Machine builders use air cylinders to swing levers, gates and chutes. The rod end travels in an arc, so the cylinder has to tilt as it works. They need a rear clevis mount: a fork that fits on the back of a 50 mm bore ISO 15552 cylinder and pivots on the eye of a bracket already on the machine.

It will be sold as a trade accessory, about 4,000 a year. It works in damp, dusty indoor plants from -20 to 80 °C, at up to one swing a second, and is greased by hand at service. A fitter must be able to mount it, and later part the joint, with a hex key and ordinary pliers. Four M8 socket-head screws are packed loose with it; they count in neither mass nor cost.

| Item | Target or limit |
|---|---|
| Cylinder cap (aluminium) | 65 mm square; spigot 40 d11, up to 4 mm high; M8 threads 16 mm deep on a 46.5 mm square |
| Fork, ISO 15552 MP2 | 32 H14 inside, 60 h14 outside, 12 H9 bores; pivot axis 27 ± 0.2 mm from the cap |
| Bracket eye | 31.4 to 31.8 mm wide, bore 12 H9, radius and half-width of arm up to 15 mm, edges broken 0.5 mm |
| Bracket base | 65 mm square; nothing on it nearer than 15 mm to the pivot axis |
| Load | Full piston thrust at 10 bar, push and pull, with a factor of 3 on yield |
| Free swing | At least 80° in all |
| Outline | Within the cap's square where it meets the cap; at most 85 mm along the pivot |
| Mass | At most 500 g |
| Corrosion | No red rust on outer faces after 96 h of salt spray |
| Works cost | At most 10 euros |

---

**1. The load follows the cylinder**

A 50 mm piston at 10 bar gives π/4 × 50² × 1.0 = 1,960 N. The mount tilts with the cylinder, so this force always runs along the cylinder's axis, whatever the swing angle. There are two cases:

- Push: the plate bears straight on the cap.
- Pull: the load passes through four screws, 490 N each.

An M8 screw tightened to 15 N m holds about 15,000 / (0.2 × 8) = 9,400 N, so the pull does not open the joint.

**2. Narrow ears that leave the screws in reach**

The standard puts each ear between 16 and 30 mm from the centre. The screws sit at 23.25 mm, in the same band. A plain U-section with ears as wide as the plate would cover them. It would also add about 2 × 37 × 13.6 × 28 mm = 28 cm³ of iron, or 200 g, and break the mass limit.

So each ear is about 26 mm wide, with a round tip of 13 mm radius, and stands between two screws. The tip stays 2 mm inside the room the bracket base leaves. At the plate the ear is about 2.5 mm from the screw seats, before its root fillet.

**3. A plate thick in the middle and low at the corners**

The plate is 64 mm square, just inside the cap's outline. Its middle is 11.5 mm thick. A recess 40 H11 and 5 mm deep centres it on the spigot with at least 1 mm to spare in depth, so the flat back face takes the load.

The screws want a thinner plate. An M8 × 20 on an 11.5 mm plate would leave only 8.5 mm of thread in an aluminium cap. Seats 6.5 mm from the back give 13.5 mm, and the screw still ends short of the 16 mm thread depth. The corners are cast down to 8 mm, so the cutter takes 1.5 mm for each seat and not 5 mm.

In pull, each ear lifts the plate between its two screws. At the seat's edge the lever to the screw is 7.5 mm: 490 × 7.5 = 3,700 N mm. On a strip 15 mm wide, taken as 6.5 mm thick throughout, that is 35 MPa.

**4. Ductile iron, sand cast**

Three other routes lose:

- **Milling from solid:** a block of 64 × 64 × 40 mm is 164 cm³, and the finished body is about 49 cm³. Paying to cut away 70% of each block does not suit a 10 euro mount.
- **Die-cast aluminium:** a steel die is a heavy charge on 4,000 pieces a year, and aluminium bores would want bushes against an oscillating steel pin.
- **Grey iron:** it casts as easily, but is brittle under a load that reverses with every stroke.

Ductile iron yields at about 250 MPa, seven times the plate's stress. The mass limit leaves room for it, and a greased steel pin can run directly in its bores.

The casting is parted at the back of the plate, with the ears down. Ears and outline taper by 1° so that the pattern draws. The pivot bore lies across the draw and would need a core, so it is drilled from solid. The milled ear faces carry about 1.3 to 1.7 mm of stock, and the back face 1.75 mm.

**5. A gap that is right with or without its paint**

Iron in a damp plant needs paint, but the eye will rub it off the inner ear faces. Each ear face is therefore milled 0.2 mm back from nominal: 32.4 mm inside and 59.6 mm outside. With 0.08 mm of coating on each face these become 32.24 and 59.76 mm. Both states lie within H14 and h14.

The milled ear faces end 15.2 mm from the pivot axis, which clears the 15 mm eye. Their 0.5 mm root radius sits where the eye's edges are broken.

**6. A plain pin that floats**

The pin is 12 mm because the eye and the standard say so; what remains open is the steel and the fit. Each ear takes 980 N, centred 23 mm from the middle. The narrowest eye spreads the load over 31.4 mm, so the bending moment is 980 × (23 − 7.85) = 14,850 N mm. Divided by a section modulus of 166 mm³, that is 90 MPa. Mild steel at 235 MPa would give a factor of only 2.6. Unhardened C45, at about 400 MPa, gives 4.4.

Pressure in the ears is 980 / (11.91 × 12.6) = 6.5 MPa, low enough for a greased pin without bushes. That saves two parts and a pressing operation.

The pin is ground to 11.91 mm and plated to 11.94 mm, inside 12 d9. It runs with 0.06 to 0.10 mm of clearance in the H9 bores and pushes out by hand.

**7. Keeping the pin in within 85 mm**

- **Bolt and locknut:** head 7.5, two washers 5, ears 59.8, nut 12 and some 3 mm of thread end make about 87 mm. That is too long, and the nut needs a spanner.
- **Circlips:** short, but they call for special pliers.
- **Split pins and washers:** ordinary pliers are enough, and the pin is 76 mm long.

The last wins. A headless pin also has one diameter throughout, so it can pass straight through a centreless grinder.

The cross holes are 68.3 mm apart. With painted ears, two 2.5 mm washers and 2.8 mm split-pin shanks in 3.2 mm holes, the end float is 68.3 + 0.4 − 59.76 − 5 − 2.8 = 1.1 mm. The washers keep the split pins from scraping the ears.

**Making**

- **Body:** green-sand cast in pairs, then milled in four set-ups.
  1. Back face, recess and bolt holes. The back face is the datum for all that follows.
  2. Ear faces and screw seats, both sides of the gap from one zero.
  3. Pivot bores drilled and reamed in line, and the first ear's mouths chamfered.
  4. Body turned over for the second ear's mouths.
- **Body finish:** tumbled, phosphated, primed and painted, with the pivot bores and recess plugged against paint.
- **Pin:** chamfered and parted from drawn 12 h9 bar, cross drilled and countersunk in a jig, ground in one centreless pass, tumbled and nickel plated.
- **Bought:** two ISO 7089 M12 washers and two ISO 1234 split pins 3.2 × 16, all zinc plated.

**Assembly**

1. Check that the bores and recess are free of burrs and paint.
2. Smear pin and bores with NLGI 2 lithium grease and push the pin through both ears.
3. Slide a washer onto each end.
4. Drop in the split pins and bend each long leg aside.

The fitter draws the pin, screws the body to the cap crosswise, sets the eye in the gap and refits the pin, renewing any split pin that has been out.

**Check against the brief**

| Target | Verdict |
|---|---|
| Cap face | Met: 9 mm holes on 46.5 mm, recess 40 H11 × 5, 13.5 mm of thread |
| Fork | Met: 32.24 inside and 59.76 outside when painted, 12 H9 bores, axis at 27.0 mm, or 27.1 with paint on the back face |
| Bracket eye | Met: at least 0.2 mm of side play anywhere within H14, 15.1 mm clear toward the plate when painted |
| Load, factor 3 | Met: 4.4 on the pin, about 7 on the plate |
| Swing 80° | Met: the bracket base meets the screw heads and plate edge beyond 45° each way |
| Outline | Along the pivot met, 76 mm; at the cap not yet assured, as 64 mm square leaves only 0.5 mm a side for the spread of the castings. Paint and spigot play take up to 0.28 mm of that, and green-sand castings usually spread by more than the rest, so the plate must first be drawn smaller |
| Mass 500 g | Met: 429 g |
| Hex key and pliers | Tools met: a 6 mm key for the M8 screws, pliers for the split pins. But drawing the pin, to mount or to grease, uses up a split pin, and the product has no spare yet; one must be packed |
| Salt spray, 96 h | To be tested |
| Wear at one swing a second, in dust and from -20 to 80 °C | To be tested |
| Cost 10 euros | Not costed: casting, four set-ups, finishes and pin must be priced before release; served by sand casting, solid-cast bores, no bushes, a headless pin and standard washers and split pins |

**What I accept**

- With neither bush nor grease nipple, pin life depends on hand greasing, and worn bores mean a new body.
- The joint corrects no misalignment, so the rod end must pivot on a parallel axis.
- With every tolerance against it, I estimate the end float could fall to 0.2 mm.
- The pinch point between fork and bracket is left to the machine's guard.

design.py (build123d, millimetres) builds the pieces and their assembly, and ends with product, the parts list, where each made piece names the folder of its shop programs. Its other words: bodies: what moves as one, the first standing still; joints: a tree, each at 0 in the pose drawn; stops: copies that meet at the end of a range; order: each copy with the way it comes from, and how far; show: about six seconds of the product at work; stands: false if it is held, hung or bolted down; mounted: what a wall, door or bench holds; set: formed after fitting; part_of: the larger machine; carries: the load of its use; yearly: how many are made in a year; spec: the ratings, loads, sizes and flows of such a product; turn: leaves its place by turning.

FILE: design.py
from math import cos, radians, sin, tan

from build123d import *


# Face on the cylinder's rear cap: ISO 15552, bore 50
BOLT_PITCH = 46.5
BOLT_D = 9
SEAT_D = 15  # DIN 974-1, for the head of an ISO 4762 M8 screw
SEAT_Z = 6.5
RECESS_D = 40  # H11, over the cap's spigot
RECESS_DEPTH = 5
MOUTH_CHAMFER = 0.5  # on the bolt holes; the same on the recess and all four mouths of the pivot bore

# Fork for the bracket's eye: ISO 15552 MP2, bore 50
PIVOT_Z = 27
BORE_D = 12  # H9
GAP = 32  # H14
OVER_EARS = 60  # h14
PAINT_ROOM = 0.2  # off each ear face: bare or painted, gap and width lie within H14 and h14
INNER_Y = GAP / 2 + PAINT_ROOM
OUTER_Y = OVER_EARS / 2 - PAINT_ROOM
EAR_R = 13
THROAT = 15  # clear from the pivot toward the plate
ROOT_Z = PIVOT_Z - THROAT - PAINT_ROOM  # foot of the milled ear faces
ROOT_R = 0.5

# Casting
PLATE = 64
PLATE_T = 11.5
CORNER_T = 8
CORNER_R = 8
RIM_R = 1.5
POCKET_R = 9
POCKET_DRAFT = 15
POCKET_FILLET = 2
EAR_TAPER = 1
EAR_EDGE_R = 3
EAR_FILLET = 3
DRAFT = 1
STOCK = 1.75  # machining stock; draft thins it to about 1 at the ears' tips

# Pivot pin
PIN_D = BORE_D - 0.09  # plating brings it to 12 d9, a greased running fit in the ears and the eye
PIN_L = 76
LEAD_L = 1
LEAD_ANGLE = 30
END_D = PIN_D - 2 * LEAD_L * tan(radians(LEAD_ANGLE))
CROSS_D = 3.2
CROSS_SINK_D = 4

# Washer: ISO 7089, size 12
WASHER_BORE = 13
WASHER_D = 24
WASHER_T = 2.5
WASHER_EDGE_R = 0.8  # the edge that blanking rolls over

# Split pin: ISO 1234, 3.2 x 16
SHANK_D = 2.8
LEG_GAP = 0.04
NECK_Z = 4.7  # from the pivot's axis to where the eye opens
NECK_R = 5
NECK_ANGLE = 38
SHORT_LEG = 16
LONG_LEG = 19
LEG_ANGLE = 50
BEND_Z = -5.6
BEND_R = 1.6

# The pivot's middle in the product, and places along it
PIVOT = [PIVOT_Z, 0, PLATE / 2]
END_FLOAT = 0.9  # leaves 0.2 with the thickest paint, washers and split pins
WASHER_Y = OUTER_Y + END_FLOAT / 2
CROSS_PITCH = 2 * (WASHER_Y + WASHER_T) + SHANK_D

THRUST = 1960  # N, a 50 piston at 10 bar


def make_casting():
    """The body as cast. The finished back face is z = 0, the ears point to +z, the pivot lies along y."""
    with BuildPart() as ear:
        with BuildSketch(Plane.XZ):
            with BuildLine():
                flank = (EAR_R * cos(radians(EAR_TAPER)), PIVOT_Z + EAR_R * sin(radians(EAR_TAPER)))
                foot = flank[0] + flank[1] * tan(radians(EAR_TAPER))
                sides = Polyline(flank, (foot, 0), (-foot, 0), (-flank[0], flank[1]))
                ThreePointArc(sides @ 0, (0, PIVOT_Z + EAR_R), sides @ 1)
            make_face()
        extrude(amount=PLATE, both=True)
        with BuildSketch(Plane.YZ):
            with Locations(((GAP + OVER_EARS) / 4, 0)):
                Trapezoid((OVER_EARS - GAP) / 2 + 2 * STOCK, PLATE, 90 - DRAFT, align=(Align.CENTER, Align.MIN))
        extrude(amount=PLATE, both=True, mode=Mode.INTERSECT)
        cheeks = ear.faces().sort_by(Axis.Y)
        fillet([e for e in cheeks[0].edges() + cheeks[-1].edges() if e.center().Z > 1], EAR_EDGE_R)

    with BuildPart() as casting:
        # Slab with four lowered corners, oversize until its blends are on
        Box(PLATE + CORNER_R, PLATE + CORNER_R, PLATE_T, align=(Align.CENTER, Align.CENTER, Align.MIN))
        pocket = PLATE - BOLT_PITCH + 2 * POCKET_R
        with BuildSketch(Plane.XY.offset(PLATE_T)):
            with GridLocations(PLATE, PLATE, 2, 2):
                RectangleRounded(pocket, pocket, POCKET_R)
        extrude(amount=CORNER_T - PLATE_T, taper=POCKET_DRAFT, mode=Mode.SUBTRACT)
        fillet([e for e in casting.edges().filter_by(Plane.XY) if max(abs(e.center().X), abs(e.center().Y)) < PLATE / 2], POCKET_FILLET)
        # Ears, blended into the slab
        add([ear.part, ear.part.mirror(Plane.XZ)])
        fillet(casting.edges(Select.NEW).filter_by_position(Axis.Z, CORNER_T, ROOT_Z), EAR_FILLET)
        # Drafted outline with a rounded front edge
        extrude(casting.faces().sort_by(Axis.Z)[0], STOCK)
        with BuildSketch(Plane.XY.offset(-STOCK)):
            RectangleRounded(PLATE, PLATE, CORNER_R)
        extrude(amount=PLATE, taper=DRAFT, mode=Mode.INTERSECT)
        fillet(casting.edges(Select.NEW).filter_by_position(Axis.Z, SEAT_Z, PIVOT_Z), RIM_R)
    return casting.part


def make_clevis_body():
    with BuildPart() as body:
        add(make_casting())
        split(bisect_by=Plane.XY)
        # Both faces of each ear
        with BuildSketch(Plane.YZ):
            with Locations((0, ROOT_Z)), GridLocations(OUTER_Y + INNER_Y, 0, 3, 1):
                RectangleRounded(2 * INNER_Y, PLATE, ROOT_R, align=(Align.CENTER, Align.MIN))
        extrude(amount=PLATE, both=True, mode=Mode.SUBTRACT)
        with Locations(Plane.XZ * Pos(0, PIVOT_Z)):
            Hole(BORE_D / 2)
        # Bolt holes with their seats, and the recess
        with Locations((0, 0, PLATE_T)), GridLocations(BOLT_PITCH, BOLT_PITCH, 2, 2):
            CounterBoreHole(BOLT_D / 2, SEAT_D / 2, PLATE_T - SEAT_Z)
        with BuildSketch():
            Circle(RECESS_D / 2)
        extrude(amount=RECESS_DEPTH, mode=Mode.SUBTRACT)
        # Mouths of the pivot bore, the bolt holes and the recess
        rims = body.edges().filter_by(GeomType.CIRCLE).filter_by(lambda e: e.is_closed)
        mouths = [e for e in rims if round(2 * e.radius) in (BORE_D, BOLT_D) or e.arc_center.Z < MOUTH_CHAMFER]
        chamfer(mouths, MOUTH_CHAMFER)
    return body.part


def make_pivot_pin():
    """Along z, about its middle."""
    with BuildPart() as pin:
        with BuildSketch(Plane.XZ):
            Polygon((0, 0), (PIN_D / 2, 0), (PIN_D / 2, PIN_L / 2 - LEAD_L), (END_D / 2, PIN_L / 2), (0, PIN_L / 2), align=None)
            mirror(about=Plane.XZ)  # the far end is like the near one
        revolve(axis=Axis.Z)
        with PolarLocations(PIN_D / 2, 2), Locations(Plane.YZ), GridLocations(0, CROSS_PITCH, 1, 2):
            CounterSinkHole(CROSS_D / 2, CROSS_SINK_D / 2, counter_sink_angle=90)
    return pin.part


def make_washer():
    with BuildPart() as washer:
        with BuildSketch():
            Circle(WASHER_D / 2)
            Circle(WASHER_BORE / 2, mode=Mode.SUBTRACT)
        extrude(amount=WASHER_T)
        fillet(washer.faces().sort_by(Axis.Z)[-1].outer_wire().edges(), WASHER_EDGE_R)
    return washer.part


def make_split_pin():
    """As fitted: the origin is on the pivot's axis, the eye is up and the long leg is bent aside."""
    flat = LEG_GAP / 2
    with BuildPart() as split_pin:
        with BuildLine(Plane.XZ):
            Line((flat, NECK_Z - SHORT_LEG), (flat, NECK_Z))
            right = CenterArc((flat + NECK_R, NECK_Z), NECK_R, 180, -NECK_ANGLE)
            left = CenterArc((-flat - NECK_R, NECK_Z), NECK_R, 0, NECK_ANGLE)
            TangentArc(right @ 1, left @ 1, tangent=right % 1)
            leg = Line((-flat, NECK_Z), (-flat, BEND_Z))
            bend = CenterArc((-flat - BEND_R, BEND_Z), BEND_R, 0, -LEG_ANGLE)
            PolarLine(bend @ 1, LONG_LEG - leg.length - bend.length, -90 - LEG_ANGLE)
        with BuildSketch(Plane((flat, 0, NECK_Z - SHORT_LEG))):
            Circle(SHANK_D / 2 - flat)
            split(bisect_by=Plane.YZ)
        sweep()
    return split_pin.part


if __name__ == "__main__":
    body, pin, washer, split_pin = make_clevis_body(), make_pivot_pin(), make_washer(), make_split_pin()
    pivot = Pos(*PIVOT)
    assembly = Compound(children=[
        Location((0, 0, PLATE / 2), (0, 90, 0)) * body,  # Clevis body-1
        pivot * Rot(0, 90, 0) * Rot(90, 0, 0) * pin,  # Pivot pin-1
        pivot * Location((0, -WASHER_Y, 0), (90, 0, 0)) * washer,  # Washer-1
        pivot * Location((0, WASHER_Y, 0), (-90, 0, 0)) * washer,  # Washer-2
        pivot * Pos(0, -CROSS_PITCH / 2, 0) * split_pin,  # Split pin-1
        pivot * Pos(0, CROSS_PITCH / 2, 0) * split_pin,  # Split pin-2
    ])

product = {
    "name": "Double rear clevis cylinder mount",
    "yearly": 4000,
    "pieces": {
        "Clevis body": {"folder": "clevis_body", "material": "ductile iron", "finish": "#6c7278 paint"},
        "Pivot pin": {"folder": "pivot_pin", "material": "steel C45", "finish": "nickel"},
        "Washer": {"bought": "ISO7089 M12", "finish": "zinc steel"},
        "Split pin": {"bought": "split pin ISO 1234 3.2 x 16", "material": "mild steel S235", "finish": "zinc steel", "set": True},
    },
    "bodies": {"clevis": ["Clevis body-1"], "pin": ["Pivot pin-1", "Washer-1", "Washer-2", "Split pin-1", "Split pin-2"]},
    # The pin turns without end, and the split pins' play in their holes adds 0.4 to its slide
    "joints": [{"name": "pivot", "type": "turn-slide", "on": "clevis", "moves": "pin", "at": PIVOT, "axis": [0, 1, 0],
                "range": {"slide": [-END_FLOAT / 2, END_FLOAT / 2], "turn": [-180, 180]}}],
    "stops": [
        {"joint": "pivot.slide", "at": END_FLOAT / 2, "between": ["Washer-1", "Clevis body-1"]},
        {"joint": "pivot.slide", "at": -END_FLOAT / 2, "between": ["Washer-2", "Clevis body-1"]},
    ],
    "order": [
        {"put": ["Clevis body-1"]},
        {"put": ["Pivot pin-1"], "from": [0, -1, 0], "travel": PIN_L},  # pin and bores are first smeared with NLGI 2 lithium grease
        {"put": ["Washer-1"], "from": [0, -1, 0], "travel": 15},
        {"put": ["Washer-2"], "from": [0, 1, 0], "travel": 15},
        {"put": ["Split pin-1", "Split pin-2"], "from": [0, 0, 1], "travel": 30},  # straight; the long leg is bent afterwards
    ],
    "show": [{"move": {"pivot.turn": 90}, "seconds": 1.5}, {"move": {"pivot.turn": -90}, "seconds": 3}, {"move": {"pivot.turn": 0}, "seconds": 1.5}],
    "stands": False,
    "mounted": ["Clevis body-1"],  # on the rear cap by four M8 x 20 screws, which come loose with it and are left out
    "part_of": "pneumatic cylinder",
    "carries": [{"on": ["Pivot pin-1"], "newtons": THRUST, "way": [1, 0, 0]}],
    "spec": {
        "size": [PIVOT_Z + EAR_R, PIN_L, PLATE],
        "grams": 429,
        "mates": [["Clevis body-1", "ISO mounting 50"], ["Clevis body-1", "ISO clevis 50"]],
        "loads": [{"on": "Pivot pin-1", "newtons": THRUST, "way": [way, 0, 0], "at": PIVOT} for way in (1, -1)],
    },
}
